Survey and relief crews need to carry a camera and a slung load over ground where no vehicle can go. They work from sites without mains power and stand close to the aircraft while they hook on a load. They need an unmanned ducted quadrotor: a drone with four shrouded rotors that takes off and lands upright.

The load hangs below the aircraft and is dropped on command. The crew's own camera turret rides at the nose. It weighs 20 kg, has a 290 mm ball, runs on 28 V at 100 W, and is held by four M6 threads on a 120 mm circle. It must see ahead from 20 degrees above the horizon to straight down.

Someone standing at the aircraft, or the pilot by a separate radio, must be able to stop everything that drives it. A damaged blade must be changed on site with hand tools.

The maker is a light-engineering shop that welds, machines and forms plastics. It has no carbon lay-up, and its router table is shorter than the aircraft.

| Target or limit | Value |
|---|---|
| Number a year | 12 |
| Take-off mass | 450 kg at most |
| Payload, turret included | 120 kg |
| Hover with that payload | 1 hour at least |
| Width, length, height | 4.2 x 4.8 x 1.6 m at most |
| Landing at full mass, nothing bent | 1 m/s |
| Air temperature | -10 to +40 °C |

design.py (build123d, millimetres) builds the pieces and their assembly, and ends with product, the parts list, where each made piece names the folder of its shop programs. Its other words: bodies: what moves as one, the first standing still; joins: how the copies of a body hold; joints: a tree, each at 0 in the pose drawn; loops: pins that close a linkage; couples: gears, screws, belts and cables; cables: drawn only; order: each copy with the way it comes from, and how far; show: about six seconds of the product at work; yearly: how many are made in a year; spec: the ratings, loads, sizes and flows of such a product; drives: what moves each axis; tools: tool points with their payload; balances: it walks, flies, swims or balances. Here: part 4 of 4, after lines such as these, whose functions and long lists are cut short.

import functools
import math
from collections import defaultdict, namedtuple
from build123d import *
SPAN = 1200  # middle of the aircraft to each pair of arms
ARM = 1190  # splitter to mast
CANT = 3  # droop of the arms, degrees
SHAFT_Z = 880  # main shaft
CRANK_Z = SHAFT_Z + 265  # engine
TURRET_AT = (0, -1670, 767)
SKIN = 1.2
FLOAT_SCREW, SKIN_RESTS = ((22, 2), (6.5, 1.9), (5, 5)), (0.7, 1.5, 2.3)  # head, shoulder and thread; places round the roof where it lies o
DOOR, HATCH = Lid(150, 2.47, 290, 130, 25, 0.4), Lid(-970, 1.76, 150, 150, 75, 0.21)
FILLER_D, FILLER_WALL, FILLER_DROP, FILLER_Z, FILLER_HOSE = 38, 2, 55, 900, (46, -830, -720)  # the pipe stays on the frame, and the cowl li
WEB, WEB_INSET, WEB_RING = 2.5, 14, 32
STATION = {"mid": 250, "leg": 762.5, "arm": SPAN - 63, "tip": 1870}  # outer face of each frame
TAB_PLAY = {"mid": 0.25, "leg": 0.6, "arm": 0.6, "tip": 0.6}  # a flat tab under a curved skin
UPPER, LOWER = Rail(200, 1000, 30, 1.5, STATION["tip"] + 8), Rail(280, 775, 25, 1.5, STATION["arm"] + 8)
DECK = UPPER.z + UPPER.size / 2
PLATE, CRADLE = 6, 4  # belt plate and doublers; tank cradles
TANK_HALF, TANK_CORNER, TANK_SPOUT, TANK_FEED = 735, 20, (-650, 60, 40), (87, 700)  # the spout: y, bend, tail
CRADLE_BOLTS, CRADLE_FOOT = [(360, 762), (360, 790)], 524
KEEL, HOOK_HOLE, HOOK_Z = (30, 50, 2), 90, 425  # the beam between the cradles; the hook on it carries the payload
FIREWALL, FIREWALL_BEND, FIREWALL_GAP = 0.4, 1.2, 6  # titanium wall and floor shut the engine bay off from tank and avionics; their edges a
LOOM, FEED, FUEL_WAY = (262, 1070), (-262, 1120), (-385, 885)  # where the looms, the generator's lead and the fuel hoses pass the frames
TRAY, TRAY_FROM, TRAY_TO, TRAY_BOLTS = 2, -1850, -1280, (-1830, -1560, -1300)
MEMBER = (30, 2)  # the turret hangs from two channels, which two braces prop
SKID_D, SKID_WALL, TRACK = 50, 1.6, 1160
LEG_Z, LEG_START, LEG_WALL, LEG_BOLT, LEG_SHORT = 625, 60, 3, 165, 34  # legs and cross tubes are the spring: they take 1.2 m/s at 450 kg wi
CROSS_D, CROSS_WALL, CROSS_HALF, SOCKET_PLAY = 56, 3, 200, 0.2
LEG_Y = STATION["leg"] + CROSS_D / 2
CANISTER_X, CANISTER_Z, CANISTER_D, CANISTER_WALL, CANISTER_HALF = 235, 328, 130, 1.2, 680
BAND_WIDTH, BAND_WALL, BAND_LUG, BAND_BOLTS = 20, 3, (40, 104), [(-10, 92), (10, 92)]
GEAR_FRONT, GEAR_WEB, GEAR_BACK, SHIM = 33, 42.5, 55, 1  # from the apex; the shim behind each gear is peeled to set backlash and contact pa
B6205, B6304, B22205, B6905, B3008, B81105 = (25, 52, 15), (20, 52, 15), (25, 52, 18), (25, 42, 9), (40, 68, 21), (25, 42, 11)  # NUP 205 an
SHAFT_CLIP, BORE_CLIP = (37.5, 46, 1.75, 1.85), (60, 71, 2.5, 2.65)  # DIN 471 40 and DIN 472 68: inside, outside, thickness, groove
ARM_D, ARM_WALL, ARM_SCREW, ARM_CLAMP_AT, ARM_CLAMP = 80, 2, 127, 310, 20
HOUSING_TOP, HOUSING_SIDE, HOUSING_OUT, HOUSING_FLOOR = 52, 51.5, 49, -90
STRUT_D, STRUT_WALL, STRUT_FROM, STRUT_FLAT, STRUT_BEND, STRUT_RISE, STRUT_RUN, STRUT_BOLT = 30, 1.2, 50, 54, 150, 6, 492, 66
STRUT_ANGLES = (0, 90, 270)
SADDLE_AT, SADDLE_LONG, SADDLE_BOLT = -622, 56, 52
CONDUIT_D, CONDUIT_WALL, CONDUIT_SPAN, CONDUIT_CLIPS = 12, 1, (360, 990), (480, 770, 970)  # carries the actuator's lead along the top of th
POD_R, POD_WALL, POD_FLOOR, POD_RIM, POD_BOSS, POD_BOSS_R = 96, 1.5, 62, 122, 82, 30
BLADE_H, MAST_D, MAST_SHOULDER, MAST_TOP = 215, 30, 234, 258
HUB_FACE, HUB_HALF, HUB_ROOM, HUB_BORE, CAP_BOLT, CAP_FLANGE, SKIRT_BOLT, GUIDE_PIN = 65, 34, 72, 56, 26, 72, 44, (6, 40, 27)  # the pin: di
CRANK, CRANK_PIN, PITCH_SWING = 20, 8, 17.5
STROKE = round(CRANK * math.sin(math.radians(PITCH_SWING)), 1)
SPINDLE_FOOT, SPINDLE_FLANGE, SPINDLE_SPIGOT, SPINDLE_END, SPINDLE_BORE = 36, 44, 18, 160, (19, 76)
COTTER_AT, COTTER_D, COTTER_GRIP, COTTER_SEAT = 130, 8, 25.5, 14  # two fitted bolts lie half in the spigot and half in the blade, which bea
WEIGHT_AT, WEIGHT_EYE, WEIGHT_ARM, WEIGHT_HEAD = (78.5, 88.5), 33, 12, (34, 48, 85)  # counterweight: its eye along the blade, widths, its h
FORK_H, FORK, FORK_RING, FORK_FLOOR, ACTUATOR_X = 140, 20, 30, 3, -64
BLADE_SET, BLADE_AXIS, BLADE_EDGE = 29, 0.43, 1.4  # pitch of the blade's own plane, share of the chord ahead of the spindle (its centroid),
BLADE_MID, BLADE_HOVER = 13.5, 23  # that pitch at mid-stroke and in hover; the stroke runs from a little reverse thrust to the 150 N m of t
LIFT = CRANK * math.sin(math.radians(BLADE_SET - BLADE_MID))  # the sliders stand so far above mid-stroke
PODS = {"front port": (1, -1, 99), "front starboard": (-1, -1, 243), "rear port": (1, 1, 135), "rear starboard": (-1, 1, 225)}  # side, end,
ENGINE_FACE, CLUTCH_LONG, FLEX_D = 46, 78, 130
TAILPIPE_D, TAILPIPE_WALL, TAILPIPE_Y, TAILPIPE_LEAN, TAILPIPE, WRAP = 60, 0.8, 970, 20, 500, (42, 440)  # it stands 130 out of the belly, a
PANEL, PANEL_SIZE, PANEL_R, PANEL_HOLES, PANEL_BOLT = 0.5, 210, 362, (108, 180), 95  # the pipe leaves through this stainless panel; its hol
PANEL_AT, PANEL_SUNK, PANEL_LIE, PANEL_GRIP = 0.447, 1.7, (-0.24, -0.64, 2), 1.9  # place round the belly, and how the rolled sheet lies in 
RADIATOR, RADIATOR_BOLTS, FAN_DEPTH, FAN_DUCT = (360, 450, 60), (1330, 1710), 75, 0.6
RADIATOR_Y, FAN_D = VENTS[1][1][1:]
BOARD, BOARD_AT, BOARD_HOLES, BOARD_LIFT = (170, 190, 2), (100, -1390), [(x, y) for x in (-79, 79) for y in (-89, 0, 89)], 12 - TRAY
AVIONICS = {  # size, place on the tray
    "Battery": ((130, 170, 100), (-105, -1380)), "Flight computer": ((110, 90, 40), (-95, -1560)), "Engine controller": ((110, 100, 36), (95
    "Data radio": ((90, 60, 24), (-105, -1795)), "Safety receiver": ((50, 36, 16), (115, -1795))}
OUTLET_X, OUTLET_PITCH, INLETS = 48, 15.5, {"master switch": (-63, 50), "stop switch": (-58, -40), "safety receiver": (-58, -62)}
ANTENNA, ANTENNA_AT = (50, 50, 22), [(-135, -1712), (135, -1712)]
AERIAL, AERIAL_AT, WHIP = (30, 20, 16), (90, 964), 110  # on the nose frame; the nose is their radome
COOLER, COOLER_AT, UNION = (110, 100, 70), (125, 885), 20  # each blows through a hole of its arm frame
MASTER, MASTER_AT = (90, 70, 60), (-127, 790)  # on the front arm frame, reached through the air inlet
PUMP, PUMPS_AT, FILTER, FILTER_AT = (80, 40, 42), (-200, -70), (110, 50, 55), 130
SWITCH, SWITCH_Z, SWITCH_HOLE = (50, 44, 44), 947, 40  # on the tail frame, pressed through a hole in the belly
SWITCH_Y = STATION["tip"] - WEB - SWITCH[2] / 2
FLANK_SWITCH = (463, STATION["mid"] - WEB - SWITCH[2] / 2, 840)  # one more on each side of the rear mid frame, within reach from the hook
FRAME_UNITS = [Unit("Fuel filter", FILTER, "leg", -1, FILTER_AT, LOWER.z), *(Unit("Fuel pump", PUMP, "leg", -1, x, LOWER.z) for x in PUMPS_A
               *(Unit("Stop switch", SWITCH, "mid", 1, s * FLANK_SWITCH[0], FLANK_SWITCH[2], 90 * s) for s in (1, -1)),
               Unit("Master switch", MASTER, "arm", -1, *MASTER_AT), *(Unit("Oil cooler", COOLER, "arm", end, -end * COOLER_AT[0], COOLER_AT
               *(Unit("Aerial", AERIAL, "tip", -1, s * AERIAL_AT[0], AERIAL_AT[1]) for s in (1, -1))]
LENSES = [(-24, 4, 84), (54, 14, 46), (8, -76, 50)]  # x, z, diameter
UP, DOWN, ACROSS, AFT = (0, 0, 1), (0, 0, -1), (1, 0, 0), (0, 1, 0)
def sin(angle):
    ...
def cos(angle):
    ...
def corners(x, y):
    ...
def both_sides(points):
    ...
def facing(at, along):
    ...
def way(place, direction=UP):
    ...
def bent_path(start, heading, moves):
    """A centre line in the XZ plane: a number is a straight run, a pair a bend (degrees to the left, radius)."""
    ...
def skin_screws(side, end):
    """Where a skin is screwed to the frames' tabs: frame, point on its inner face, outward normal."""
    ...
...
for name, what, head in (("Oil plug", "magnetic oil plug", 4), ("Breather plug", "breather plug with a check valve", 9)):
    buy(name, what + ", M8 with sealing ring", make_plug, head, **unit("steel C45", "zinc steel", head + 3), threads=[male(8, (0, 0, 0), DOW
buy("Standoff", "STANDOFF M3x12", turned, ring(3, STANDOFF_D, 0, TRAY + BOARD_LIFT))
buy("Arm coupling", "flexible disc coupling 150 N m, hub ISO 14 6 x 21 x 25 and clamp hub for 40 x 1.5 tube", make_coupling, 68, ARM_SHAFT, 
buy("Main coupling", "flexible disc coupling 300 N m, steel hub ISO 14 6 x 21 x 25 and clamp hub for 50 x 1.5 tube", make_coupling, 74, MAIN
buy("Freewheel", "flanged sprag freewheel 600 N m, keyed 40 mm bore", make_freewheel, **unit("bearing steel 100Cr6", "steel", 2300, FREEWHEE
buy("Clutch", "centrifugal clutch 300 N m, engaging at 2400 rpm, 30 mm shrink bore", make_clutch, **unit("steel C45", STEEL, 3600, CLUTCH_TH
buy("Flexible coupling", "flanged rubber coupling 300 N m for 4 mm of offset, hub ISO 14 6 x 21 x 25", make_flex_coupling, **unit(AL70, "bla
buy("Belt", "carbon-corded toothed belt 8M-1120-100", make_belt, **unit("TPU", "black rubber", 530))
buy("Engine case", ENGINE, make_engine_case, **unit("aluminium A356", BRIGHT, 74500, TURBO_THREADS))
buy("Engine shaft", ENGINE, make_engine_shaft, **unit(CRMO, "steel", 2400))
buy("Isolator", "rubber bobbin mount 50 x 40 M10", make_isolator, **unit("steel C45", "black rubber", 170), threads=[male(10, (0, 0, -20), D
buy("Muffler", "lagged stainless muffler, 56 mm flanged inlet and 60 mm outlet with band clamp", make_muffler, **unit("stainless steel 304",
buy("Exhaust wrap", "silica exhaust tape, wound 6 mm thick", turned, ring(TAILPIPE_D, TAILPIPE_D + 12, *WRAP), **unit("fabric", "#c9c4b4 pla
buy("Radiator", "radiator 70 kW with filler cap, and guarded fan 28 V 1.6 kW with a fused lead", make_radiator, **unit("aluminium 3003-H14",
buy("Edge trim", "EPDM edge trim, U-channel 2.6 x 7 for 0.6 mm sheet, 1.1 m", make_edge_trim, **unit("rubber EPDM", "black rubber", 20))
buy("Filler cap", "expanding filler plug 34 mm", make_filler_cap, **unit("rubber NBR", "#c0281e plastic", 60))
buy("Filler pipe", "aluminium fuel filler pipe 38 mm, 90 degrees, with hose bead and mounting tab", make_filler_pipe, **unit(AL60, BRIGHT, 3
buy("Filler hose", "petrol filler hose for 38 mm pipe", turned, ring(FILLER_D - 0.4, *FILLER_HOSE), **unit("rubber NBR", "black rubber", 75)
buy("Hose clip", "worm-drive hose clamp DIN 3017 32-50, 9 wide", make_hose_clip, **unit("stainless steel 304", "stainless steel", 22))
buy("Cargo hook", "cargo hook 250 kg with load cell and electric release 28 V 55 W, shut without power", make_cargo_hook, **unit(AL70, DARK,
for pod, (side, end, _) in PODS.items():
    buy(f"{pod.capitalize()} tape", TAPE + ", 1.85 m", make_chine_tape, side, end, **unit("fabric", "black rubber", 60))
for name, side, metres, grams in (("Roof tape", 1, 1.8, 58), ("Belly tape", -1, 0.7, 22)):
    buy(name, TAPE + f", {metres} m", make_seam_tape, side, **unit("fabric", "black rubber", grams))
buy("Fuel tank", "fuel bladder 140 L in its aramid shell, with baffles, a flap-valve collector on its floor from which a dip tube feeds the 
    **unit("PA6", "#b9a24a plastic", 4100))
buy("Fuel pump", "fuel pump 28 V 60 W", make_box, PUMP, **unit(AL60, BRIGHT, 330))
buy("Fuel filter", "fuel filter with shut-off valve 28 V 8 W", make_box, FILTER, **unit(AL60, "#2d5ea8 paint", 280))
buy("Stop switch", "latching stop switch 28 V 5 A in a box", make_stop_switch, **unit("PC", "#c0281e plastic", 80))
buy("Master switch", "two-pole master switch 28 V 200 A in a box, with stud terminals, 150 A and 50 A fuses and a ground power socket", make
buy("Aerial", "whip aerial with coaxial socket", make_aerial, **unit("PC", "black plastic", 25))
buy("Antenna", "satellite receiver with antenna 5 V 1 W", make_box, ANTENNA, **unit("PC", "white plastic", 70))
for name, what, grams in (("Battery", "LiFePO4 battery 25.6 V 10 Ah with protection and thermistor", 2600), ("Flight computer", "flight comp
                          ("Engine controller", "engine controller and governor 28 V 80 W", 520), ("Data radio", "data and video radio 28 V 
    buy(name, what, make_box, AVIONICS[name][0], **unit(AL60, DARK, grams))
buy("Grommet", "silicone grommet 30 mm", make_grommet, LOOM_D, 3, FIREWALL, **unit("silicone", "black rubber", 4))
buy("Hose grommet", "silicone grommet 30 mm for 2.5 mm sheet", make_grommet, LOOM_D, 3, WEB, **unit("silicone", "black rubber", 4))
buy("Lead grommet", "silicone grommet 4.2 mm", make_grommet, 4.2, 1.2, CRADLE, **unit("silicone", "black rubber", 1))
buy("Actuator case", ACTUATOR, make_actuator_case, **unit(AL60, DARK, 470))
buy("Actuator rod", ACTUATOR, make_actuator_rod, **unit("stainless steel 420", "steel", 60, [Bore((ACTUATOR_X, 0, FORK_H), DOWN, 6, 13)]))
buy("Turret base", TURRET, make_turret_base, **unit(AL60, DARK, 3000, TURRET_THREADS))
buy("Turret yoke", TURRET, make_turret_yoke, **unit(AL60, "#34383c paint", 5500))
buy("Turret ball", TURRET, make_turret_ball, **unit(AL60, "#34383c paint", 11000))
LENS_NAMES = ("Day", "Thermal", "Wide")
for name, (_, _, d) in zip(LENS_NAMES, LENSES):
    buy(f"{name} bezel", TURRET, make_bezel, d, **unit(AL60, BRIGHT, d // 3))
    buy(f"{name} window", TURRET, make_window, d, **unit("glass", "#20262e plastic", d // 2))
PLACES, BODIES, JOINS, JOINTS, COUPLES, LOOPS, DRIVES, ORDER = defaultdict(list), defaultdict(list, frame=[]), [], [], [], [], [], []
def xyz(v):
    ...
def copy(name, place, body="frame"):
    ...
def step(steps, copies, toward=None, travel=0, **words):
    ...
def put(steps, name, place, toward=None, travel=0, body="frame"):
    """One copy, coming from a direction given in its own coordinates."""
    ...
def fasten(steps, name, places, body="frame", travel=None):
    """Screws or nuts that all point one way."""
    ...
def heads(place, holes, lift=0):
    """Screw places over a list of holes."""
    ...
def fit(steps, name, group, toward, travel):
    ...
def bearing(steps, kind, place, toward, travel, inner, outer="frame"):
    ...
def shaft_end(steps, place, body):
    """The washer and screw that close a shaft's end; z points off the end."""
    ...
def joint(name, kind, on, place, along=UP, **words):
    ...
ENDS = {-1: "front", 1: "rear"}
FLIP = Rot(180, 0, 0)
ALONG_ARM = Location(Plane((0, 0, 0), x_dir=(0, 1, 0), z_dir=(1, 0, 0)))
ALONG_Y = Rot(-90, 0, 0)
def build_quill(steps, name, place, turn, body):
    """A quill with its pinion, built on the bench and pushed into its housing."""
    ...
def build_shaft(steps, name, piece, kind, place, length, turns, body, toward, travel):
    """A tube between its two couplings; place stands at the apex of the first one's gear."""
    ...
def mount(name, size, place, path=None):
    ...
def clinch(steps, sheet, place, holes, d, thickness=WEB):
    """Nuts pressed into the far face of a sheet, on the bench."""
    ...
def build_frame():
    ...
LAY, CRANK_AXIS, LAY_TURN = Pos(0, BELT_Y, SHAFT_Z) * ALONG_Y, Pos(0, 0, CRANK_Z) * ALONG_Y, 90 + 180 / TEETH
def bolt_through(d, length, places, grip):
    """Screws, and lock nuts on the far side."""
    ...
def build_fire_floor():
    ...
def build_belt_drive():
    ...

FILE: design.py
def build_tailpipe(muffler):
    pipe = put(ORDER, "Tailpipe", TAILPIPE_AT, UP, TAILPIPE)
    wrap = step(ORDER, [copy("Exhaust wrap", TAILPIPE_AT)], in_place="wound")[0]
    JOINS.extend([[muffler, pipe, "clamp"], [wrap, pipe, "linked"]])  # the tape is wound on the pipe and wired at both ends; wire and band clamp are not drawn


def oil_plugs(steps, place, holes):  # the oil is not drawn
    for name, at in zip(("Breather plug", "Oil plug"), heads(place, holes)):
        put(steps, name, at, UP, 10)


def splitter_place(end):
    return Pos(0, end * SPAN, SHAFT_Z) * Rot(0, 0, 90 + 90 * end)


def build_splitters():
    inputs = {}
    for end, word in ENDS.items():
        fasten(ORDER, "Hose grommet", [frame_place("arm", end) * Pos(-x, z) for x, z in OIL_WAYS])
        apex = Location(Plane((0, end * SPAN, SHAFT_Z), x_dir=UP, z_dir=(0, -end, 0)))
        turn = -end * (LAY_TURN - 90) + 180
        build_shaft(ORDER, f"{word} main shaft", "Main shaft" if end < 0 else "Rear main shaft", "Main", apex * Rot(0, 0, turn), MAIN_SPAN[end], (0, 180), "main shaft", (0, end, 0), 2100)
        group, box = [], splitter_place(end)
        put(group, "Splitter housing", box)
        for pod, (side, pod_end, _) in PODS.items():
            if pod_end == end:
                root = arm_place(side, end) * ALONG_ARM
                inputs[pod] = [build_quill(group, f"{pod} root quill", root, root_turn(side, end), f"{pod} shaft")[0]]
                fasten(group, "Cap screw M6x16", heads(root, QUILL_BOLTS))
        gear, _ = build_quill(group, f"{word} input quill", apex, turn, "main shaft")
        for pod in inputs:
            inputs[pod] += [gear] * (PODS[pod][1] == end)
        oil_plugs(group, box, SPLITTER_PLUGS)
        for port in heads(box, SPLITTER_PORTS):
            put(group, "Oil union", port, UP, 10)
        fit(ORDER, f"{word} splitter", group, (0, end, 0), 180)
        fasten(ORDER, "Cap screw M6x20", heads(apex, QUILL_BOLTS, WEB))
    return inputs


def root_turn(side, end):
    """The pinion's turn that meets the input gear's gap on a drooping arm."""
    return -side * end * CANT


def under_deck(d, points, travel=46):
    step(ORDER, [copy(f"Sleeve M{d}", Pos(x, y, DECK - UPPER.wall) * FLIP) for x, y in points], DOWN, travel)
    fasten(ORDER, f"Lock nut M{d}", [Pos(x, y, DECK - UPPER.wall - UPPER.size) * FLIP for x, y in points], travel=16)


def through_bolts(points, grip):
    fasten(ORDER, "Cap screw M5x45", [Pos(x, y, DECK + grip) for x, y in points])
    under_deck(5, points)


def build_tank():
    tank, group = put(ORDER, "Fuel tank", Pos(), DOWN, 400), []
    pan, beam = put(group, "Tank pan", Pos()), put(group, "Keel beam", Pos(0, 0, KEEL_Z), DOWN, 30)
    places = [frame_place("mid", end) * Pos(0, 0, -CRADLE) for end in ENDS]
    for place in places:
        cradle = put(group, "Tank cradle", place, DOWN, 60)
        JOINS.extend([[cradle, pan, "weld"], [cradle, beam, "weld"]])  # TIG
    put(group, "Lead grommet", places[0] * Pos(-HOOK_LEAD[0], HOOK_LEAD[1]), UP, 10)
    put(group, "Cargo hook", Pos(), DOWN, 60)
    clevis = KEEL[0] / 2 + 5
    fasten(group, "Cap screw M8x50", [facing((clevis, 0, KEEL_Z), ACROSS)])
    fasten(group, "Lock nut M8", [facing((-clevis, 0, KEEL_Z), (-1, 0, 0))])
    fit(ORDER, "cradle", group, DOWN, 300)
    for place, end in zip(places, ENDS):
        bolt_through(6, 16, [place * Pos(x, z) * FLIP for x, z in both_sides(CRADLE_BOLTS)], CRADLE + WEB + FIREWALL * (end < 0))
    group, place = [], Pos(FILLER_X, 0, FILLER_Z) * ALONG_Y
    hose = put(group, "Filler hose", place)
    for y, s in zip(FILLER_HOSE[1:], (1, -1)):
        JOINS.append([put(group, "Hose clip", place * Pos(0, 0, y + 12 * s), (0, 0, -s), 20), hose, "clamp"])
    fit(ORDER, "filler hose", group, (0, -1, 0), 100)
    pipe = step(ORDER, [copy("Filler pipe", Pos())], path=[[0, -35, 0], [0, 0, 500]])[0]
    through_bolts([(-UPPER.x, y) for y in FILLER_BOLTS], TRAY)
    cap = put(ORDER, "Filler cap", Pos(FILLER_X, FILLER_Y, FILLER_TOP), UP, 40)
    JOINS.extend([[hose, tank, "press"], [hose, pipe, "press"], [cap, pipe, "press"]])  # a wing screw spreads the cap's rubber in the pipe


def build_equipment():
    group, place = [], Pos(0, RADIATOR_Y, DECK)
    radiator, duct = put(group, "Radiator", place), put(group, "Fan duct", place, DOWN, 40)
    JOINS.extend([[radiator, duct, "glue"], [put(group, "Edge trim", place, DOWN, 20), duct, "glue"]])
    fit(ORDER, "radiator", group, UP, 400)
    through_bolts(both_sides([(UPPER.x, y) for y in RADIATOR_BOLTS]), 4)
    for box in FRAME_UNITS:
        paths = {"Fuel filter": [[0, -12, 0], [0, 0, 70], [0, -200, 0], [0, 0, -400]], "Fuel pump": [[0, -72, 0], [0, 0, -400]], "Master switch": [[0, 12, 0], [0, 0, -400]],
                 "Oil cooler": [[0, -box.end * 90, 0], [0, 0, -500]]}
        mount(box.name, box.size, frame_place(box.kind, box.end) * unit_place(box), paths.get(box.name))
    group = []
    tray = put(group, "Avionics tray", Pos(0, 0, DECK))
    clinch(group, tray, Pos(0, 0, DECK), TRAY_NUTS, 4, TRAY)
    JOINS.extend([post, tray, "press"] for post in step(group, [copy("Standoff", Pos(*h.at[:2], DECK)) for h in TRAY_POSTS], DOWN, 13))
    fit(ORDER, "tray", group, UP, 400)
    through_bolts(both_sides([(UPPER.x, y) for y in TRAY_BOLTS]), TRAY)
    for name, (size, at) in list(AVIONICS.items()) + [("Antenna", (ANTENNA, at)) for at in ANTENNA_AT]:
        mount(name, size, Pos(*at, DECK + TRAY))
    board = Pos(*BOARD_AT, DECK + TRAY + BOARD_LIFT)
    put(ORDER, "Power board", board, UP, 30)
    fasten(ORDER, "Cap screw M3x6", [board * Pos(x, y, BOARD[2]) for x, y in BOARD_HOLES])


def build_arm_clamp(side, end):
    arm = arm_place(side, end) * Pos(ARM_CLAMP_AT, 0, 0)
    place = arm * Location(Plane((0, 0, 0), x_dir=(0, side * end, 0), z_dir=(side * end, 0, 0))) * Pos(0, 0, -ARM_CLAMP / 2)
    clamp = put(ORDER, "Arm clamp", place, (1, 0, 0), 30)
    fasten(ORDER, "Cap screw M8x20", heads(place, CLAMP_THREADS, WEB + PLATE))
    return clamp, place


def build_skin(name, side, end, lid=None):
    group = []
    shell = put(group, name, skin_place(side, end))
    tapes = [(f"{pod.capitalize()} tape", Pos()) for pod, (_, pod_end, _) in PODS.items() if side > 0 and pod_end == end]
    tapes += ([("Roof tape", Pos())] if side > 0 else [("Belly tape", Rot(0, 0, angle)) for angle in (0, 180)]) * (end < 0)
    JOINS.extend([step(group, [copy(*tape)], (0, -end, 0) if "Roof" in tape[0] or side < 0 else DOWN, 60)[0], shell, "glue"] for tape in tapes)
    if lid:
        neck = put(group, lid[1], Pos(), tuple(-lid_plane(lid[0]).z_dir), 30)
        JOINS.append([neck, shell, "glue"])
        for at, n in lid_screws(lid[0]):
            JOINS.append([put(group, "Lid insert", facing(at - n * (SKIN + 0.3), n), UP, 10), neck, "press"])
    if (side, end) == (-1, 1):
        put(group, "Exhaust panel", panel_place(), panel_hole(0, 0, 0).along, 40)
        for screw, nut in zip(heads(panel_place(), PANEL_SCREWS, PANEL_GRIP), heads(panel_place(), PANEL_SCREWS, -PANEL)):
            fasten(group, "Panel screw", [screw])
            fasten(group, "Lock nut M5", [nut * FLIP])
    fit(ORDER, name.lower(), group, (0, 0, side), 600)
    for kind, at, n in skin_screws(side, end):
        fasten(ORDER, *(("Skin screw", [facing(at + n * SKIN, n)]) if kind == "mid" else ("Floating screw", [facing(at + n * (FLOAT_SCREW[1][1] - TAB_PLAY[kind]), n)])))
    if lid:
        put(ORDER, lid[2], Pos(), tuple(lid_plane(lid[0]).z_dir), 20)
        for at, n in lid_screws(lid[0]):
            fasten(ORDER, "Lid screw", [facing(at, n)])


def build_undercarriage():
    for side, word in ((1, "port"), (-1, "starboard")):  # each leg goes in alone, and swings in its socket to meet the skid before its bolt goes in
        legs = [Pos(0, end * LEG_Y, 0) * Rot(0, 0, 90 - 90 * side) for end in ENDS]
        step(ORDER, [copy("Leg", leg) for leg in legs], (side, 0, 0), 400)
        group, place = [], Pos(side * TRACK / 2, 0, SKID_D / 2) * Rot(0, 0, -90)
        skid, path = put(group, "Skid", place), bent_path(*SKID_PATH)
        for leg in legs:
            JOINS.append([put(group, "Skid stub", leg * LEG_FOOT, UP, 40), skid, "weld"])  # TIG, in a jig
        for k in (0, 1):
            JOINS.append([put(group, "Skid plug", place * facing(path @ k, (path % k) * (2 * k - 1)), UP, 20), skid, "glue"])
        fit(ORDER, f"{word} skid", group, way(legs[0] * LEG_FOOT, DOWN), 110)
        bolt_through(8, 60, [head for leg in legs for head in heads(leg * LEG_FOOT, STUB_HOLES)], SKID_D)
    for s, end in corners(1, 1):  # the bolts work as pins: 8 N m, so as not to squeeze the tubes
        bolt = copy("Cap screw M8x70", frame_place("leg", end) * Pos(s * end * LEG_BOLT, LEG_Z, -CROSS_D - WEB) * FLIP)
        step(ORDER, [bolt], path=[[0, end * 72, 0], [-s * 100, 0, 0], [0, end * 90, 0], [0, 0, -400]])  # through the belly's air opening
    for side, word in ((1, "port"), (-1, "starboard")):
        group, axis = [], Pos(side * CANISTER_X, 0, CANISTER_Z)
        canister = put(group, "Canister", axis * ALONG_Y)
        bands = [axis * frame_place("mid", end) for end in (-1, 1)]
        for place, end in zip(bands, (-1, 1)):
            JOINS.append([put(group, "Canister band", place, DOWN, CANISTER_HALF), canister, "glue"])
            JOINS.append([put(group, "Canister cap", axis * Rot(-90 * end, 0, 0) * Pos(0, 0, CANISTER_HALF), UP, 25), canister, "glue"])
        fit(ORDER, f"{word} canister", group, DOWN, 60)
        for place in bands:
            fasten(ORDER, "Cap screw M6x16", [place * Pos(x, y, -CRADLE) * FLIP for x, y in BAND_BOLTS])


def build_turret():
    place = Pos(TURRET_AT)
    parts = [copy("Turret base", place), copy("Turret yoke", place, "pan"), copy("Turret ball", place, "tilt")]
    glass = [copy(f"{name} {part}", place * lens_place(*lens), "tilt") for name, lens in zip(LENS_NAMES, LENSES) for part in ("bezel", "window")]
    step(ORDER, parts + glass, DOWN, 300)
    fasten(ORDER, "Arm screw", heads(place, TURRET_THREADS, MEMBER[1]), travel=50)
    joint("pan", "hinge", "frame", place)
    joint("tilt", "hinge", "pan", place, (1, 0, 0), range=[-20, 110])
    DRIVES.extend([{"joint": "pan", "by": parts[:2], "rated": 2, "peak": 4, "speed": 60}, {"joint": "tilt", "by": parts[1:], "rated": 1, "peak": 2.5, "speed": 60}])


PITCH_RANGE = [round(s * STROKE - LIFT, 2) for s in (-1, 1)]


def build_rotor_head(name, pod, spun, hand):
    """Hub, slider, fork and three blades, built and balanced on the bench."""
    rotor, slider, pitch, group = f"{name} rotor", f"{name} slider", f"{name} pitch", []
    hub, lifted = put(group, "Hub", spun, body=rotor), pod * Pos(0, 0, LIFT)
    JOINS.append([put(group, "Guide pin", spun * Pos(GUIDE_PIN[2], 0, HUB_TOP - GUIDE_PIN[1]), UP, GUIDE_PIN[1] + 2, rotor), hub, "press"])
    sleeve = put(group, "Pitch slider", spun * Pos(0, 0, LIFT), DOWN, 60, slider)
    joint(slider, "slide", rotor, lifted * Pos(0, 0, BLADE_H), range=PITCH_RANGE)
    spindles = []
    for k, angle in enumerate(BLADE_ANGLES, 1):
        body, seat_place, cartridge = f"{name} blade {k}", spun * blade_seat(angle), []
        place = seat_place * Rot(0, 0, hand * BLADE_SET)
        spindle = put(cartridge, "Blade spindle", place, body=body)
        pin = place * Pos(*CRANK_AT[hand], SPINDLE_FLANGE - 30.5)
        JOINS.append([put(cartridge, "Crank pin", pin, DOWN, 12, body), spindle, "press"])
        inner = bearing(cartridge, "Blade bearing", seat_place * Pos(0, 0, SPINDLE_FLANGE), UP, 130, body, rotor)
        put(cartridge, "Shim", seat_place * Pos(0, 0, THRUST_AT - SHIM), UP, 120, body)
        races = step(cartridge, [copy(f"Thrust bearing {race} race", seat_place * Pos(0, 0, THRUST_AT), on) for race, on in (("shaft", body), ("housing", rotor))], way(place), 120)
        cap = put(cartridge, "Blade cap", seat_place, UP, 120, rotor)
        outer = bearing(cartridge, "Blade bearing", seat_place * Pos(0, 0, CAP_SEAT), UP, 110, body, rotor)
        JOINS.extend([[spindle, on_spindle[0], "press"] for on_spindle in (inner, races, outer)] + [[cap, rings[1], "glue"] for rings in (inner, outer)])
        fit(group, f"{body} root", cartridge, way(place), 65)
        fasten(group, "Root screw", heads(seat_place, CAP_HOLES), rotor, 22)
        put(group, "Counterweight", place, UP, 140, body)
        JOINS.append([put(group, "Weight pin", place * facing((-16, 0, sum(WEIGHT_AT) / 2), ACROSS), (0, 0, hand), 34, body), spindle, "press"])
        spindles.append((body, spindle, place, spun * Rot(0, 0, angle) * Pos(0, 0, BLADE_H) * Rot(hand * BLADE_SET, 0, 0)))
        joint(body, "hinge", rotor, seat_place, (0, 0, hand), range=[s * PITCH_SWING + BLADE_MID - BLADE_SET for s in (-1, 1)])
        LOOPS.append({"type": "slot", "between": [slider, body], "at": xyz((pin * Pos(0, 0, 7)).position), "axis": xyz(way(place)), "along": xyz(way(seat_place, (1, 0, 0)))})
    put(group, "Spinner skirt", spun, DOWN, 100, rotor)
    fasten(group, "Cap screw M4x8", heads(spun, HUB_THREADS, 2), rotor)
    for body, spindle, place, root in spindles:
        put(group, "Left blade" if hand > 0 else "Right blade", root, (1, 0, 0), 70, body)  # no glue: two nuts free it
        fasten(group, "Blade pin", [root * Pos(COTTER_AT, y, COTTER_GRIP / 2) for y in COTTERS], body, 40)
        fasten(group, "Lock nut M6", [root * Pos(COTTER_AT, y, -COTTER_GRIP / 2) * FLIP for y in COTTERS], body)
    carrier = []
    fork = put(carrier, "Pitch fork", lifted, body=pitch)
    rings = bearing(carrier, "Pitch bearing", lifted * Pos(0, 0, RACE_FOOT), UP, 30, slider, pitch)
    step(carrier, [copy("Bore circlip", lifted * Pos(0, 0, RACE_TOP), pitch)], in_place="opened")
    fit(group, f"{name} fork", carrier, way(pod, DOWN), 40)
    step(group, [copy("Shaft circlip", spun * Pos(0, 0, LIFT + RACE_FOOT - SHAFT_CLIP[2]), slider)], in_place="opened")
    JOINS.extend([[sleeve, rings[0], "press"], [fork, rings[1], "press"]])
    fit(ORDER, f"{name} head", group, way(pod), 300)
    fasten(ORDER, "Cap screw M6x30", heads(lifted, FORK_HOLES), pitch)
    shaft_end(ORDER, spun * Pos(0, 0, MAST_TOP), rotor)
    put(ORDER, "Spinner", spun, UP, 80, rotor)
    for at, n in SPINNER_SCREWS:
        fasten(ORDER, "Tapping screw", [spun * facing(at, n)], rotor)
    LOOPS.append({"between": [pitch, slider], "at": xyz((lifted * Pos(0, 0, RACE_FOOT + B3008[2] / 2)).position), "axis": xyz(way(pod))})


def build_pod(name, gears, clamp, clamp_place):
    side, end, turn = PODS[name]
    arm, shaft, rotor, pitch = arm_place(side, end), f"{name} shaft", f"{name} rotor", f"{name} pitch"
    pod, root = arm * Pos(ARM, 0, 0), arm * ALONG_ARM
    spun, inward, unit_steps, group = pod * Rot(0, 0, turn), pod * Rot(0, 0, 180) * ALONG_ARM, [], []
    put(unit_steps, "Rotor housing", pod)
    cover = put(group, "Rotor cover", pod)
    upper = bearing(group, "Mast bearing", pod * Pos(0, 0, BEARING_AT), DOWN, 30, rotor)
    JOINS.append([put(group, "Mast seal", pod * Pos(0, 0, POD_BOSS - MAST_SEAL[2]), UP, 12), cover, "press"])
    put(group, "O ring", pod * Pos(0, 0, (COVER_FOOT + HOUSING_TOP) / 2 + 0.2), DOWN, 12)
    mast, over = put(group, "Mast", spun, UP, 160, rotor), spun if side > 0 else spun * FLIP
    put(group, "Shim", spun * Pos(0, 0, GEAR_BACK), DOWN, 130, rotor)
    if side < 0:
        put(group, "Mast spacer", over, UP, 130, rotor)
    gear = put(group, "Mitre gear", over, (0, 0, -side), 130, rotor)
    if side > 0:
        put(group, "Mast spacer", over, DOWN, 110, rotor)
    put(group, "Shim", spun * Pos(0, 0, -BEARING_AT), DOWN, 20, rotor)
    lower = bearing(group, "Foot bearing", pod * Pos(0, 0, -BEARING_END), DOWN, 20, rotor)
    JOINS.extend([[mast, upper[0], "press"], [mast, lower[0], "press"], [cover, upper[1], "glue"]])
    shaft_end(group, spun * Pos(0, 0, -BEARING_END) * FLIP, rotor)
    fit(unit_steps, f"{name} mast", group, way(pod), 140)
    fasten(unit_steps, "Cap screw M6x20", heads(pod, COVER_HOLES[:4]))
    oil_plugs(unit_steps, pod, HOUSING_PLUGS)
    pinion, quill = build_quill(unit_steps, f"{name} outer quill", inward, 0, shaft)
    fasten(unit_steps, "Cap screw M6x16", heads(inward, QUILL_BOLTS))
    build_shaft(unit_steps, f"{name} arm shaft", "Arm shaft", "Arm", root, ARM, (root_turn(side, end), 0), shaft, way(inward), 40)
    arm_tube = put(unit_steps, "Arm tube", root, DOWN, ARM)
    JOINS.append([arm_tube, quill, "glue"])  # both lands are bonded, which takes up the play; the screws back the bond
    for screw in heads(root, ARM_HOLES[4:]):
        fasten(unit_steps, "Arm screw", [screw])
    conduit = put(unit_steps, "Conduit", root * Pos(0, CONDUIT_Z, 0), (0, 1, 0), 20)
    for clip in step(unit_steps, [copy("Conduit clip", arm * Pos(x, 0, 0)) for x in CONDUIT_CLIPS], way(arm), 30):
        JOINS.extend([[clip, arm_tube, "glue"], [clip, conduit, "glue"]])
    fit(ORDER, f"{name} arm", unit_steps, way(root), 420)
    for screw in heads(root, ARM_HOLES[:4]):
        fasten(ORDER, "Arm screw", [screw])
    fasten(ORDER, "Cap screw M6x30", heads(clamp_place, CLAMP_HOLES[:1]))
    JOINS.append([clamp, arm_tube, "clamp"])
    group = []
    duct = put(group, "Duct", pod)
    for angle in STRUT_ANGLES:
        shoe, strut = (put(group, piece, pod * Rot(0, 0, angle), (-cos(STRUT_RISE), 0, -sin(STRUT_RISE)), 35) for piece in ("Strut shoe", "Strut"))
        insert = put(group, "Strut insert", pod * Rot(0, 0, angle) * Pos(STRUT_BOLT, 0, POD_FLOOR + STRUT_D / 2) * ALONG_ARM, DOWN, 2 * INSERT_HALF + 1)
        JOINS.extend([[shoe, duct, "glue"], [strut, shoe, "glue"], [insert, strut, "glue"]])  # bonded in a jig that centres the throat on the mast
    JOINS.extend([put(group, "Duct liner", pod * Rot(0, 0, angle), UP, 200), duct, "glue"] for angle in BLADE_ANGLES)
    saddle = put(group, "Duct saddle", pod, DOWN, 30)
    fit(ORDER, f"{name} duct", group, way(pod), 260)
    fasten(ORDER, "Cap screw M6x40", heads(pod, COVER_HOLES[4:7], STRUT_D))
    strap = put(ORDER, "Saddle strap", pod, DOWN, 50)
    JOINS.extend([[saddle, duct, "glue"], [saddle, arm_tube, "clamp"], [strap, arm_tube, "clamp"]])
    fasten(ORDER, "Cap screw M5x25", [pod * Pos(SADDLE_AT, s * SADDLE_BOLT, -9) * FLIP for s in (1, -1)])
    for s in (1, -1):
        step(ORDER, [copy("Lock nut M5", pod * Pos(SADDLE_AT, s * SADDLE_BOLT, 9))], path=[xyz(way(pod, move)) for move in ((0, 0, 10), (0, s * 60, 0), (0, 0, -200))])
    actuator = step(ORDER, [copy("Actuator case", pod), copy("Actuator rod", pod * Pos(0, 0, LIFT), pitch)], way(pod), 80)
    fasten(ORDER, "Cap screw M5x12", [pod * Pos(x, y, POD_FLOOR + 5) for x, y in ACTUATOR_BOLTS])
    joint(shaft, "hinge", "frame", root)
    joint(rotor, "hinge", "frame", pod)
    joint(pitch, "slide", "frame", pod * Pos(ACTUATOR_X, 0, FORK_H + LIFT), range=PITCH_RANGE)
    COUPLES.extend([{"follows": shaft, "drive": "main shaft", "ratio": end, "between": gears}, {"follows": rotor, "drive": shaft, "ratio": side, "between": [gear, pinion]}])
    DRIVES.append({"joint": pitch, "by": actuator, "rated": 2000, "peak": 3000, "speed": 40})
    build_rotor_head(name, pod, spun, side * end)


build_frame()
build_fire_floor()
MUFFLER = build_belt_drive()
SPLITTER_GEARS = build_splitters()
build_equipment()
build_tank()
CLAMPS = {name: build_arm_clamp(side, end) for name, (side, end, _) in PODS.items()}
for name in PODS:
    build_pod(name, SPLITTER_GEARS[name], *CLAMPS[name])
build_skin("Front hull", -1, -1)
build_skin("Rear hull", -1, 1)
build_tailpipe(MUFFLER)
build_undercarriage()
build_turret()
build_skin("Front cowl", 1, -1, (HATCH, "Filler neck", "Filler hatch"))
build_skin("Rear cowl", 1, 1, (DOOR, "Door frame", "Service door"))

# ---------------------------------------------------------------- cables and hoses
# 28 V bus: starter-generator, 107 A, beside the LiFePO4 battery, 25.6 V 10 Ah. Both end on the studs of the master switch, which makes the aircraft dead.
#   Each has 2 x 16 mm2 and a 150 A fuse at its source; the starting current passes only these and the switch. A 50 A fuse and an XT90 plug feed the power board, 36 A.
#   The radiator's fan takes 57 A straight from the generator, through the 80 A fuse in its lead.
# Each outlet of the board has its own blade fuse and a four-core cable: plus, minus and the CAN pair from the flight computer.
#   flight computer, 0.4 A, and data radio, 0.5 A, 2 A fuses; the flight computer feeds the two satellite receivers with 5 V, 0.2 A each
# All drives lie behind the board's two relays, whose contacts lie in series, so that each carries all 35 A:
#   four pitch actuators, 4.3 A each, 7.5 A fuses: driver and encoder sit in the actuator; the cable runs in the conduit on the arm
#   turret, 3.6 A, 5 A fuse: pan and tilt drivers and encoders sit in the turret, behind its slip ring; its video goes to the radio by Ethernet
#   engine controller, 7.5 A, 10 A fuse: it drives ignition, injectors and throttle by the harness, both fuel pumps and the shut-off valve
#   two oil coolers and the hook's release, 2 A each, 3 A fuses; the fan's controller, 0.2 A, 2 A fuse
# The three stop switches and the safety receiver's contact lie in series with the relays' coils: any one cuts ignition, fuel and every other drive.
# The data radio and the safety receiver each have a coaxial lead to an aerial in the nose.
# Looms and hoses are tied to the frame every 150 mm; ties, plugs and the clips of these hoses are not drawn
CABLES = []


def cable(d, points, finish="black rubber"):
    """A run from corner to corner, each rounded to three and a half diameters."""
    points = [Vector(p) for p in points]
    runs = [(b - a).normalized() for a, b in zip(points, points[1:])]
    through = [(points[0], runs[0])]
    for at, before, after in zip(points[1:], runs, runs[1:]):
        reach = 3.5 * d * math.tan(math.radians(before.get_angle(after) / 2))
        through += [(at - before * reach, before), (at + after * reach, after)]
    CABLES.append({"d": d, "finish": finish, "through": [["frame", xyz(at), xyz(along)] for at, along in through + [(points[-1], runs[-1])]]})

def plug(name, level):
    """From a connector of the power board straight up."""
    x, y = INLETS.get(name) or outlet_at(name)
    return [(BOARD_AT[0] + x, BOARD_AT[1] + y, z) for z in (DECK + TRAY + BOARD_LIFT + BOARD[2], level)]


def socket(size, at, out, level, shift=(0, 0)):
    """From the socket of a box on the tray aft, then up."""
    x, y, z = at[0] + shift[0], at[1] + size[1] / 2 + 8, DECK + TRAY + size[2] / 2 + shift[1]
    return [(x, y, z), (x, y + out, z), (x, y + out, level)]


def loom(side, shift, stop):
    """Along the upper longeron, through the frames' windows and the firewall's grommet."""
    return [(side * LOOM[0] + shift[0], y, LOOM[1] + shift[1]) for y in (-1150, stop)]


def down_the_arm(side, end):
    drop = ARM_CLAMP_AT + 28
    pod = [(CONDUIT_SPAN[1] + 15 - ARM, 0, CONDUIT_Z), (-135, -42, 34), (*ACTUATOR_LEAD, 32), (*ACTUATOR_LEAD, ACTUATOR_PLUG)]
    return [(arm_place(side, end) * Pos(p)).position for p in [(drop, 0, 210), (drop, 0, CONDUIT_Z)] + [(ARM + x, y, z) for x, y, z in pod]]


def lane(name, x, level=1100):
    """From an outlet up, inboard and aft."""
    y = BOARD_AT[1] + outlet_at(name)[1]
    return plug(name, level) + [(x, y, level), (x, -1255, level)]


def on_arm_frame(end, x, z, off):
    """A point so far off the frame's inner face."""
    return x, end * (STATION["arm"] - WEB - off), z


def build_power():
    battery, stud = AVIONICS["Battery"], lambda k, z: on_arm_frame(-1, MASTER_AT[0] + 22 * k, z, MASTER[2] / 2)
    riser = lambda k, level: [stud(k, MASTER_AT[1] + MASTER[1] / 2 + 8 * (k == 0)), stud(k, level)]
    rear, level = ENGINE_FACE + 520, socket(*battery, 0, 0)[0][2]
    cable(14, riser(1, level) + socket(*battery, 0, 0)[:1], "red rubber")
    (_, y, z), edge = plug("master switch", 0)[0], BOARD_AT[0] - BOARD[0] / 2  # this plug goes in from the side
    cable(12, riser(0, 1150) + [(edge - 43, y, 1150), (edge - 43, y, z + 7), (edge, y, z + 7)], "red rubber")
    cable(14, riser(-1, FEED[1]) + [(FEED[0], y, FEED[1]) for y in (-1020, rear + 75)] + [(-20, rear + 75, CRANK_Z), (-20, rear, CRANK_Z)], "red rubber")
    cable(12, [(25, rear, CRANK_Z), (25, rear + 60, CRANK_Z), (20, 800, 1052), (20, RADIATOR_FRONT, 1052)], "red rubber")


def build_wiring():
    _, computer, controller, radio, receiver = AVIONICS.values()
    cable(5, socket(*computer, 20, 1080) + [(0, -1487, 1080), (60, -1460, 1080)] + plug("flight computer", 1080)[::-1])
    cable(5, socket(*radio, 18, 1095, (4, 0)) + plug("data radio", 1095)[::-1])
    cable(4, socket(*receiver, 18, 1070) + plug("safety receiver", 1070)[::-1])
    turret = lambda x, level: [(x, TURRET_AT[1], z) for z in (level, TURRET_AT[2] + TURRET_TOP - TURRET_SOCKET)]
    cable(6, plug("turret", 1115) + [(100, -1450, 1115)] + turret(4, 1115))
    cable(5, socket(*radio, 18, 1110, (-4, 0)) + turret(-4, 1110))
    cable(6, socket(*controller, 22, 1130, (4, 3)) + plug("engine", 1130)[::-1])
    for s, at, (size, (_, y)) in zip((-1, 1), ANTENNA_AT, (radio, receiver)):
        cable(3, socket(ANTENNA, at, 14, 1066 + 3 * s) + socket(*computer, 12, 1066 + 3 * s, (6 * s, 0))[::-1])
        x, whip, level = s * (AERIAL_AT[0] + 11), -STATION["tip"] - AERIAL[2] / 2, DECK + TRAY + size[2] / 2
        cable(3, [(x, whip, AERIAL_AT[1] + AERIAL[1] / 2), (x, whip, level), (x, y - size[1] / 2, level)])
    cable(8, socket(*controller, 29, 1170, (-4, 3)) + [(215, -1250, 1170)] + loom(1, (-6, 4), -120) + [(125, 10, CRANK_Z + 40), (125, ENGINE_FACE + 32, CRANK_Z + 40)])
    for k, (size, x) in enumerate([(FILTER, FILTER_AT)] + [(PUMP, x) for x in PUMPS_AT[::-1]]):
        y, level = -STATION["leg"] - size[2] / 2, 1075 + 5 * k
        cable(3, socket(*controller, 12, level, (4 * k - 4, -5)) + [(10 - 5 * k, -1490, level), (10 - 5 * k, -900, level), (max(x, -172), y, 970), (x, y, 880), (x, y, LOWER.z + size[1] / 2 + 8)])
    aft = lambda x, stop, z=1052: [(x, y, z) for y in (0, stop)]  # all that runs aft keeps to starboard, away from the exhaust
    flank = lambda side, dy, dz: [(side * (FLANK_SWITCH[0] - SWITCH[1] / 2 - out), FLANK_SWITCH[1] + dy, FLANK_SWITCH[2] + dz) for out in (8, 31)]  # from a flank switch's socket inboard
    cable(4, plug("stop switch", 1095) + [(-8, -1400, 1095), (-8, -1255, 1095)] + loom(-1, (-9, -6), -150) + aft(-312, 120) + [(-410, 120, 1052), (-410, 120, FLANK_SWITCH[2])] + flank(-1, -5, 0)[::-1])
    cable(4, flank(-1, 3, 4.5) + [(x, FLANK_SWITCH[1] + 3, 1052) for x in (-410, -312)] + aft(-312, SPAN + 50)[1:] + [(-200, SWITCH_Y - 80, 1052), (0, SWITCH_Y, 1052), (0, SWITCH_Y, SWITCH_Z + SWITCH[1] / 2 + 8)])
    cable(4, flank(-1, 3, -4.5) + [(x, FLANK_SWITCH[1] + 3, 800) for x in (-410, 410)] + flank(1, 3, -4.5)[::-1])  # under the main shaft
    runs = {"front port": plug("front port", 1100) + [(230, -1400, 1100)], "front starboard": lane("front starboard", 20, 1125)[:-1] + [(20, -1270, 1125), (-250, -1270, 1125)],
            "rear port": lane("rear port", 66) + loom(-1, (-1, 8), -150) + aft(-288, 880, 1064) + [(-200, 1060, 1100), (200, 1090, 1070), (250, SPAN, 1070)],
            "rear starboard": lane("rear starboard", 76) + loom(-1, (-8, 3), -150) + aft(-325, SPAN - 60, 1064)}
    for name, (side, end, _) in PODS.items():
        cable(6, runs[name] + down_the_arm(side, end))
    cable(5, lane("fan", 86) + loom(-1, (0, -7), -150) + aft(-300, 1000) + [(-160, 1100, 1052), (-160, RADIATOR_FRONT, 1052)])
    cooler = lambda end: [on_arm_frame(end, -end * (COOLER_AT[0] + COOLER[1] / 2 + out), z, COOLER[2] / 2) for out, z in ((30, 950), (30, COOLER_AT[1]), (8, COOLER_AT[1]))]
    cable(5, lane("rear cooler", 96) + loom(-1, (8, -2), -150) + aft(-276, 1020) + [(-250, 1110, 990)] + cooler(1))
    cable(5, lane("front cooler", 106) + [(130, -1110, 1080), (150, -1100, 970)] + cooler(-1))
    x, z = HOOK_LEAD
    cable(4, lane("hook", 116) + [(60, -1060, 1090), (60, -1060, 720), (x, -850, 590), (x, -760, z + 2), (x, -400, z), (x, -26, z), (12, -26, KEEL_Z - 38)])


def build_hoses():
    wall, (x, z) = -STATION["leg"], TANK_FEED
    cable(12, [(x, -TANK_HALF, z), (x, wall - 28, z), (x, wall - 28, LOWER.z - FILTER[1] / 2)])
    for k, x in enumerate(PUMPS_AT):
        y, port, out, shift = wall - 130 + 20 * k, FILTER_AT - 20 - 20 * k, x - 26, 13 * k - 6.5
        cable(12, [(port, wall - FILTER[2], LOWER.z + 12), (port, y, LOWER.z + 30), (x, y, LOWER.z + 30), (x, wall - PUMP[2], LOWER.z + 12)])
        low, high, inlet = 845 + shift, FUEL_WAY[1] + shift, ENGINE_FACE + 150 - 2 * shift  # outboard of the truss, far from the belt
        cable(12, [(out, wall - 21, LOWER.z + PUMP[1] / 2), (out, wall - 21, low), (out, -506, low), (FUEL_WAY[0], -506, low), *((FUEL_WAY[0], y, high) for y in (-350, inlet)),
                   (FUEL_WAY[0], inlet, CRANK_Z), (-148, inlet, CRANK_Z)])
    for x, z, port in ((60, CRANK_Z + 110, RADIATOR_PORT), (-100, CRANK_Z - 60, -RADIATOR_PORT)):
        cable(28, [(x, ENGINE_FACE + 420, z), (x, 680, z), (port, 960, DECK + 38), (port, RADIATOR_FRONT, DECK + 38)], "#2d5ea8 rubber")
    for end in ENDS:
        for port, (x, z), s in zip(heads(splitter_place(end), SPLITTER_PORTS, UNION), OIL_WAYS, (1, -1)):
            at, x = port.position, -end * x
            cable(8, [at, (at.X, at.Y, z), (x, at.Y, z), on_arm_frame(end, x, z, 40), on_arm_frame(end, x, COOLER_AT[1] + s * COOLER[0] / 2, 40)])


build_power()
build_wiring()
build_hoses()


def copies(name):
    shape = SHAPES[name]()
    return [place * shape for place in PLACES[name]]


if __name__ == "__main__":
    assembly = Compound(children=[
        *copies("Front cowl"),  # Front cowl
        *copies("Rear cowl"),  # Rear cowl
        *copies("Front hull"),  # Front hull
        *copies("Rear hull"),  # Rear hull
        *copies("Duct"),  # Duct
        *copies("Service door"),  # Service door
        *copies("Filler hatch"),  # Filler hatch
        *copies("Spinner"),  # Spinner
        *copies("Spinner skirt"),  # Spinner skirt
        *copies("Duct saddle"),  # Duct saddle
        *copies("Saddle strap"),  # Saddle strap
        *copies("Strut shoe"),  # Strut shoe
        *copies("Conduit clip"),  # Conduit clip
        *copies("Door frame"),  # Door frame
        *copies("Filler neck"),  # Filler neck
        *copies("Canister cap"),  # Canister cap
        *copies("Canister"),  # Canister
        *copies("Left blade"),  # Left blade
        *copies("Right blade"),  # Right blade
        *copies("Duct liner"),  # Duct liner
        *copies("Nose frame"),  # Nose frame
        *copies("Front arm frame"),  # Front arm frame
        *copies("Front leg frame"),  # Front leg frame
        *copies("Front mid frame"),  # Front mid frame
        *copies("Rear mid frame"),  # Rear mid frame
        *copies("Rear leg frame"),  # Rear leg frame
        *copies("Rear arm frame"),  # Rear arm frame
        *copies("Tail frame"),  # Tail frame
        *copies("Avionics tray"),  # Avionics tray
        *copies("Fan duct"),  # Fan duct
        *copies("Leg saddle"),  # Leg saddle
        *copies("Tank pan"),  # Tank pan
        *copies("Upper longeron"),  # Upper longeron
        *copies("Lower longeron"),  # Lower longeron
        *copies("Cross member"),  # Cross member
        *copies("Skid plug"),  # Skid plug
        *copies("Canister band"),  # Canister band
        *copies("Splitter housing"),  # Splitter housing
        *copies("Arm clamp"),  # Arm clamp
        *copies("Strut insert"),  # Strut insert
        *copies("Arm doubler"),  # Arm doubler
        *copies("Belt plate"),  # Belt plate
        *copies("Rear belt plate"),  # Rear belt plate
        *copies("Belt stay"),  # Belt stay
        *copies("Belt guide"),  # Belt guide
        *copies("Jack block"),  # Jack block
        *copies("Side brace"),  # Side brace
        *copies("Arm brace"),  # Arm brace
        *copies("Top brace"),  # Top brace
        *copies("Floor brace"),  # Floor brace
        *copies("Short floor brace"),  # Short floor brace
        *copies("Drag brace"),  # Drag brace
        *copies("Nose brace"),  # Nose brace
        *copies("Skid"),  # Skid
        *copies("Skid stub"),  # Skid stub
        *copies("Tank cradle"),  # Tank cradle
        *copies("Keel beam"),  # Keel beam
        *copies("Rotor housing"),  # Rotor housing
        *copies("Quill"),  # Quill
        *copies("Leg"),  # Leg
        *copies("Strut"),  # Strut
        *copies("Rotor cover"),  # Rotor cover
        *copies("Conduit"),  # Conduit
        *copies("Arm tube"),  # Arm tube
        *copies("Cross tube"),  # Cross tube
        *copies("Arm shaft"),  # Arm shaft
        *copies("Main shaft"),  # Main shaft
        *copies("Rear main shaft"),  # Rear main shaft
        *copies("Bearing spacer"),  # Bearing spacer
        *copies("Mast spacer"),  # Mast spacer
        *copies("Hanger"),  # Hanger
        *copies("Main pulley"),  # Main pulley
        *copies("Engine pulley"),  # Engine pulley
        *copies("Pitch slider"),  # Pitch slider
        *copies("Pitch fork"),  # Pitch fork
        *copies("Hub"),  # Hub
        *copies("Blade cap"),  # Blade cap
        *copies("Pinion shaft"),  # Pinion shaft
        *copies("Mast"),  # Mast
        *copies("Lay shaft"),  # Lay shaft
        *copies("Pulley shaft"),  # Pulley shaft
        *copies("Blade spindle"),  # Blade spindle
        *copies("End washer"),  # End washer
        *copies("Counterweight"),  # Counterweight
        *copies("Firewall"),  # Firewall
        *copies("Fire floor"),  # Fire floor
        *copies("Tailpipe"),  # Tailpipe
        *copies("Exhaust panel"),  # Exhaust panel
        *copies("Power board"),  # Power board
        *copies("Cap screw M3x6"),  # Cap screw M3x6
        *copies("Cap screw M4x8"),  # Cap screw M4x8
        *copies("Cap screw M5x12"),  # Cap screw M5x12
        *copies("Cap screw M5x25"),  # Cap screw M5x25
        *copies("Cap screw M5x45"),  # Cap screw M5x45
        *copies("Cap screw M6x16"),  # Cap screw M6x16
        *copies("Cap screw M6x20"),  # Cap screw M6x20
        *copies("Cap screw M6x25"),  # Cap screw M6x25
        *copies("Cap screw M6x30"),  # Cap screw M6x30
        *copies("Cap screw M6x40"),  # Cap screw M6x40
        *copies("Cap screw M8x16"),  # Cap screw M8x16
        *copies("Cap screw M8x20"),  # Cap screw M8x20
        *copies("Cap screw M8x50"),  # Cap screw M8x50
        *copies("Cap screw M8x60"),  # Cap screw M8x60
        *copies("Cap screw M8x70"),  # Cap screw M8x70
        *copies("Cap screw M10x25"),  # Cap screw M10x25
        *copies("Lid screw"),  # Lid screw
        *copies("Skin screw"),  # Skin screw
        *copies("Panel screw"),  # Panel screw
        *copies("Arm screw"),  # Arm screw
        *copies("Shaft screw"),  # Shaft screw
        *copies("Jack screw"),  # Jack screw
        *copies("Jam nut"),  # Jam nut
        *copies("Root screw"),  # Root screw
        *copies("Clinch nut M4"),  # Clinch nut M4
        *copies("Clinch nut M5"),  # Clinch nut M5
        *copies("Clinch nut M8"),  # Clinch nut M8
        *copies("Lid insert"),  # Lid insert
        *copies("Floating screw"),  # Floating screw
        *copies("Blade pin"),  # Blade pin
        *copies("Tapping screw"),  # Tapping screw
        *copies("Lock nut M5"),  # Lock nut M5
        *copies("Lock nut M6"),  # Lock nut M6
        *copies("Lock nut M8"),  # Lock nut M8
        *copies("Lock nut M10"),  # Lock nut M10
        *copies("Sleeve M5"),  # Sleeve M5
        *copies("Sleeve M10"),  # Sleeve M10
        *copies("Shaft bearing inner ring"),  # Shaft bearing inner ring
        *copies("Pitch bearing inner ring"),  # Pitch bearing inner ring
        *copies("Gear bearing inner ring"),  # Gear bearing inner ring
        *copies("Mast bearing inner ring"),  # Mast bearing inner ring
        *copies("Hanger bearing inner ring"),  # Hanger bearing inner ring
        *copies("Foot bearing inner ring"),  # Foot bearing inner ring
        *copies("Blade bearing inner ring"),  # Blade bearing inner ring
        *copies("Thrust bearing shaft race"),  # Thrust bearing shaft race
        *copies("Shaft bearing outer ring"),  # Shaft bearing outer ring
        *copies("Pitch bearing outer ring"),  # Pitch bearing outer ring
        *copies("Gear bearing outer ring"),  # Gear bearing outer ring
        *copies("Mast bearing outer ring"),  # Mast bearing outer ring
        *copies("Hanger bearing outer ring"),  # Hanger bearing outer ring
        *copies("Foot bearing outer ring"),  # Foot bearing outer ring
        *copies("Blade bearing outer ring"),  # Blade bearing outer ring
        *copies("Thrust bearing housing race"),  # Thrust bearing housing race
        *copies("Shaft circlip"),  # Shaft circlip
        *copies("Bore circlip"),  # Bore circlip
        *copies("Quill seal"),  # Quill seal
        *copies("Mast seal"),  # Mast seal
        *copies("O ring"),  # O ring
        *copies("Key"),  # Key
        *copies("Large key"),  # Large key
        *copies("Weight pin"),  # Weight pin
        *copies("Crank pin"),  # Crank pin
        *copies("Guide pin"),  # Guide pin
        *copies("Shim"),  # Shim
        *copies("Mitre gear"),  # Mitre gear
        *copies("Oil union"),  # Oil union
        *copies("Oil cooler"),  # Oil cooler
        *copies("Oil plug"),  # Oil plug
        *copies("Breather plug"),  # Breather plug
        *copies("Standoff"),  # Standoff
        *copies("Arm coupling"),  # Arm coupling
        *copies("Main coupling"),  # Main coupling
        *copies("Freewheel"),  # Freewheel
        *copies("Clutch"),  # Clutch
        *copies("Flexible coupling"),  # Flexible coupling
        *copies("Belt"),  # Belt
        *copies("Engine case"),  # Engine case
        *copies("Engine shaft"),  # Engine shaft
        *copies("Isolator"),  # Isolator
        *copies("Muffler"),  # Muffler
        *copies("Exhaust wrap"),  # Exhaust wrap
        *copies("Radiator"),  # Radiator
        *copies("Edge trim"),  # Edge trim
        *copies("Filler cap"),  # Filler cap
        *copies("Filler pipe"),  # Filler pipe
        *copies("Filler hose"),  # Filler hose
        *copies("Hose clip"),  # Hose clip
        *copies("Cargo hook"),  # Cargo hook
        *copies("Front port tape"),  # Front port tape
        *copies("Front starboard tape"),  # Front starboard tape
        *copies("Rear port tape"),  # Rear port tape
        *copies("Rear starboard tape"),  # Rear starboard tape
        *copies("Roof tape"),  # Roof tape
        *copies("Belly tape"),  # Belly tape
        *copies("Fuel tank"),  # Fuel tank
        *copies("Fuel pump"),  # Fuel pump
        *copies("Fuel filter"),  # Fuel filter
        *copies("Stop switch"),  # Stop switch
        *copies("Master switch"),  # Master switch
        *copies("Aerial"),  # Aerial
        *copies("Antenna"),  # Antenna
        *copies("Battery"),  # Battery
        *copies("Flight computer"),  # Flight computer
        *copies("Engine controller"),  # Engine controller
        *copies("Data radio"),  # Data radio
        *copies("Safety receiver"),  # Safety receiver
        *copies("Grommet"),  # Grommet
        *copies("Hose grommet"),  # Hose grommet
        *copies("Lead grommet"),  # Lead grommet
        *copies("Actuator case"),  # Actuator case
        *copies("Actuator rod"),  # Actuator rod
        *copies("Turret base"),  # Turret base
        *copies("Turret yoke"),  # Turret yoke
        *copies("Turret ball"),  # Turret ball
        *copies("Day bezel"),  # Day bezel
        *copies("Day window"),  # Day window
        *copies("Thermal bezel"),  # Thermal bezel
        *copies("Thermal window"),  # Thermal window
        *copies("Wide bezel"),  # Wide bezel
        *copies("Wide window"),  # Wide window
    ])

COLLECTIVE = lambda *lift: {f"{name} pitch": round(k * STROKE - LIFT, 2) for name, k in zip(PODS, lift)}
product = {
    "name": "Ducted quadrotor",
    "yearly": 12,
    "pieces": PIECES,
    "bodies": BODIES,
    "joins": JOINS,
    "joints": JOINTS,
    "couples": COUPLES,
    "loops": LOOPS,
    "drives": DRIVES,
    "cables": CABLES,
    "order": ORDER,
    "balances": True,
    "tools": [{"on": "Cargo hook-1", "at": [0, 0, HOOK_Z], "payload_kg": 120}],  # the turret counts in it, and fuel gives way to it within the 450 kg at take-off
    "show": [{"move": {"engine": 720, **COLLECTIVE(-1, -1, -1, -1)}, "seconds": 1.2, "steady": True},
             {"move": {"engine": 2160, **COLLECTIVE(1, 1, 1, 1), "tilt": 60}, "seconds": 1.6, "steady": True},
             {"move": {"engine": 3600, **COLLECTIVE(1, -0.3, 1, -0.3), "pan": 70}, "seconds": 1.6, "steady": True},
             {"move": {"engine": 5040, **COLLECTIVE(*[LIFT / STROKE] * 4), "pan": 0, "tilt": 0}, "seconds": 1.6, "steady": True}],
    # The mass is an estimate: 450 kg at take-off, less 100 of fuel and 120 of payload, plus the turret and the empty canisters as drawn.
    "spec": {"grams": 258000, "size": [3800, 4350, 1440], "volts": 28, "watts": 3000},
}
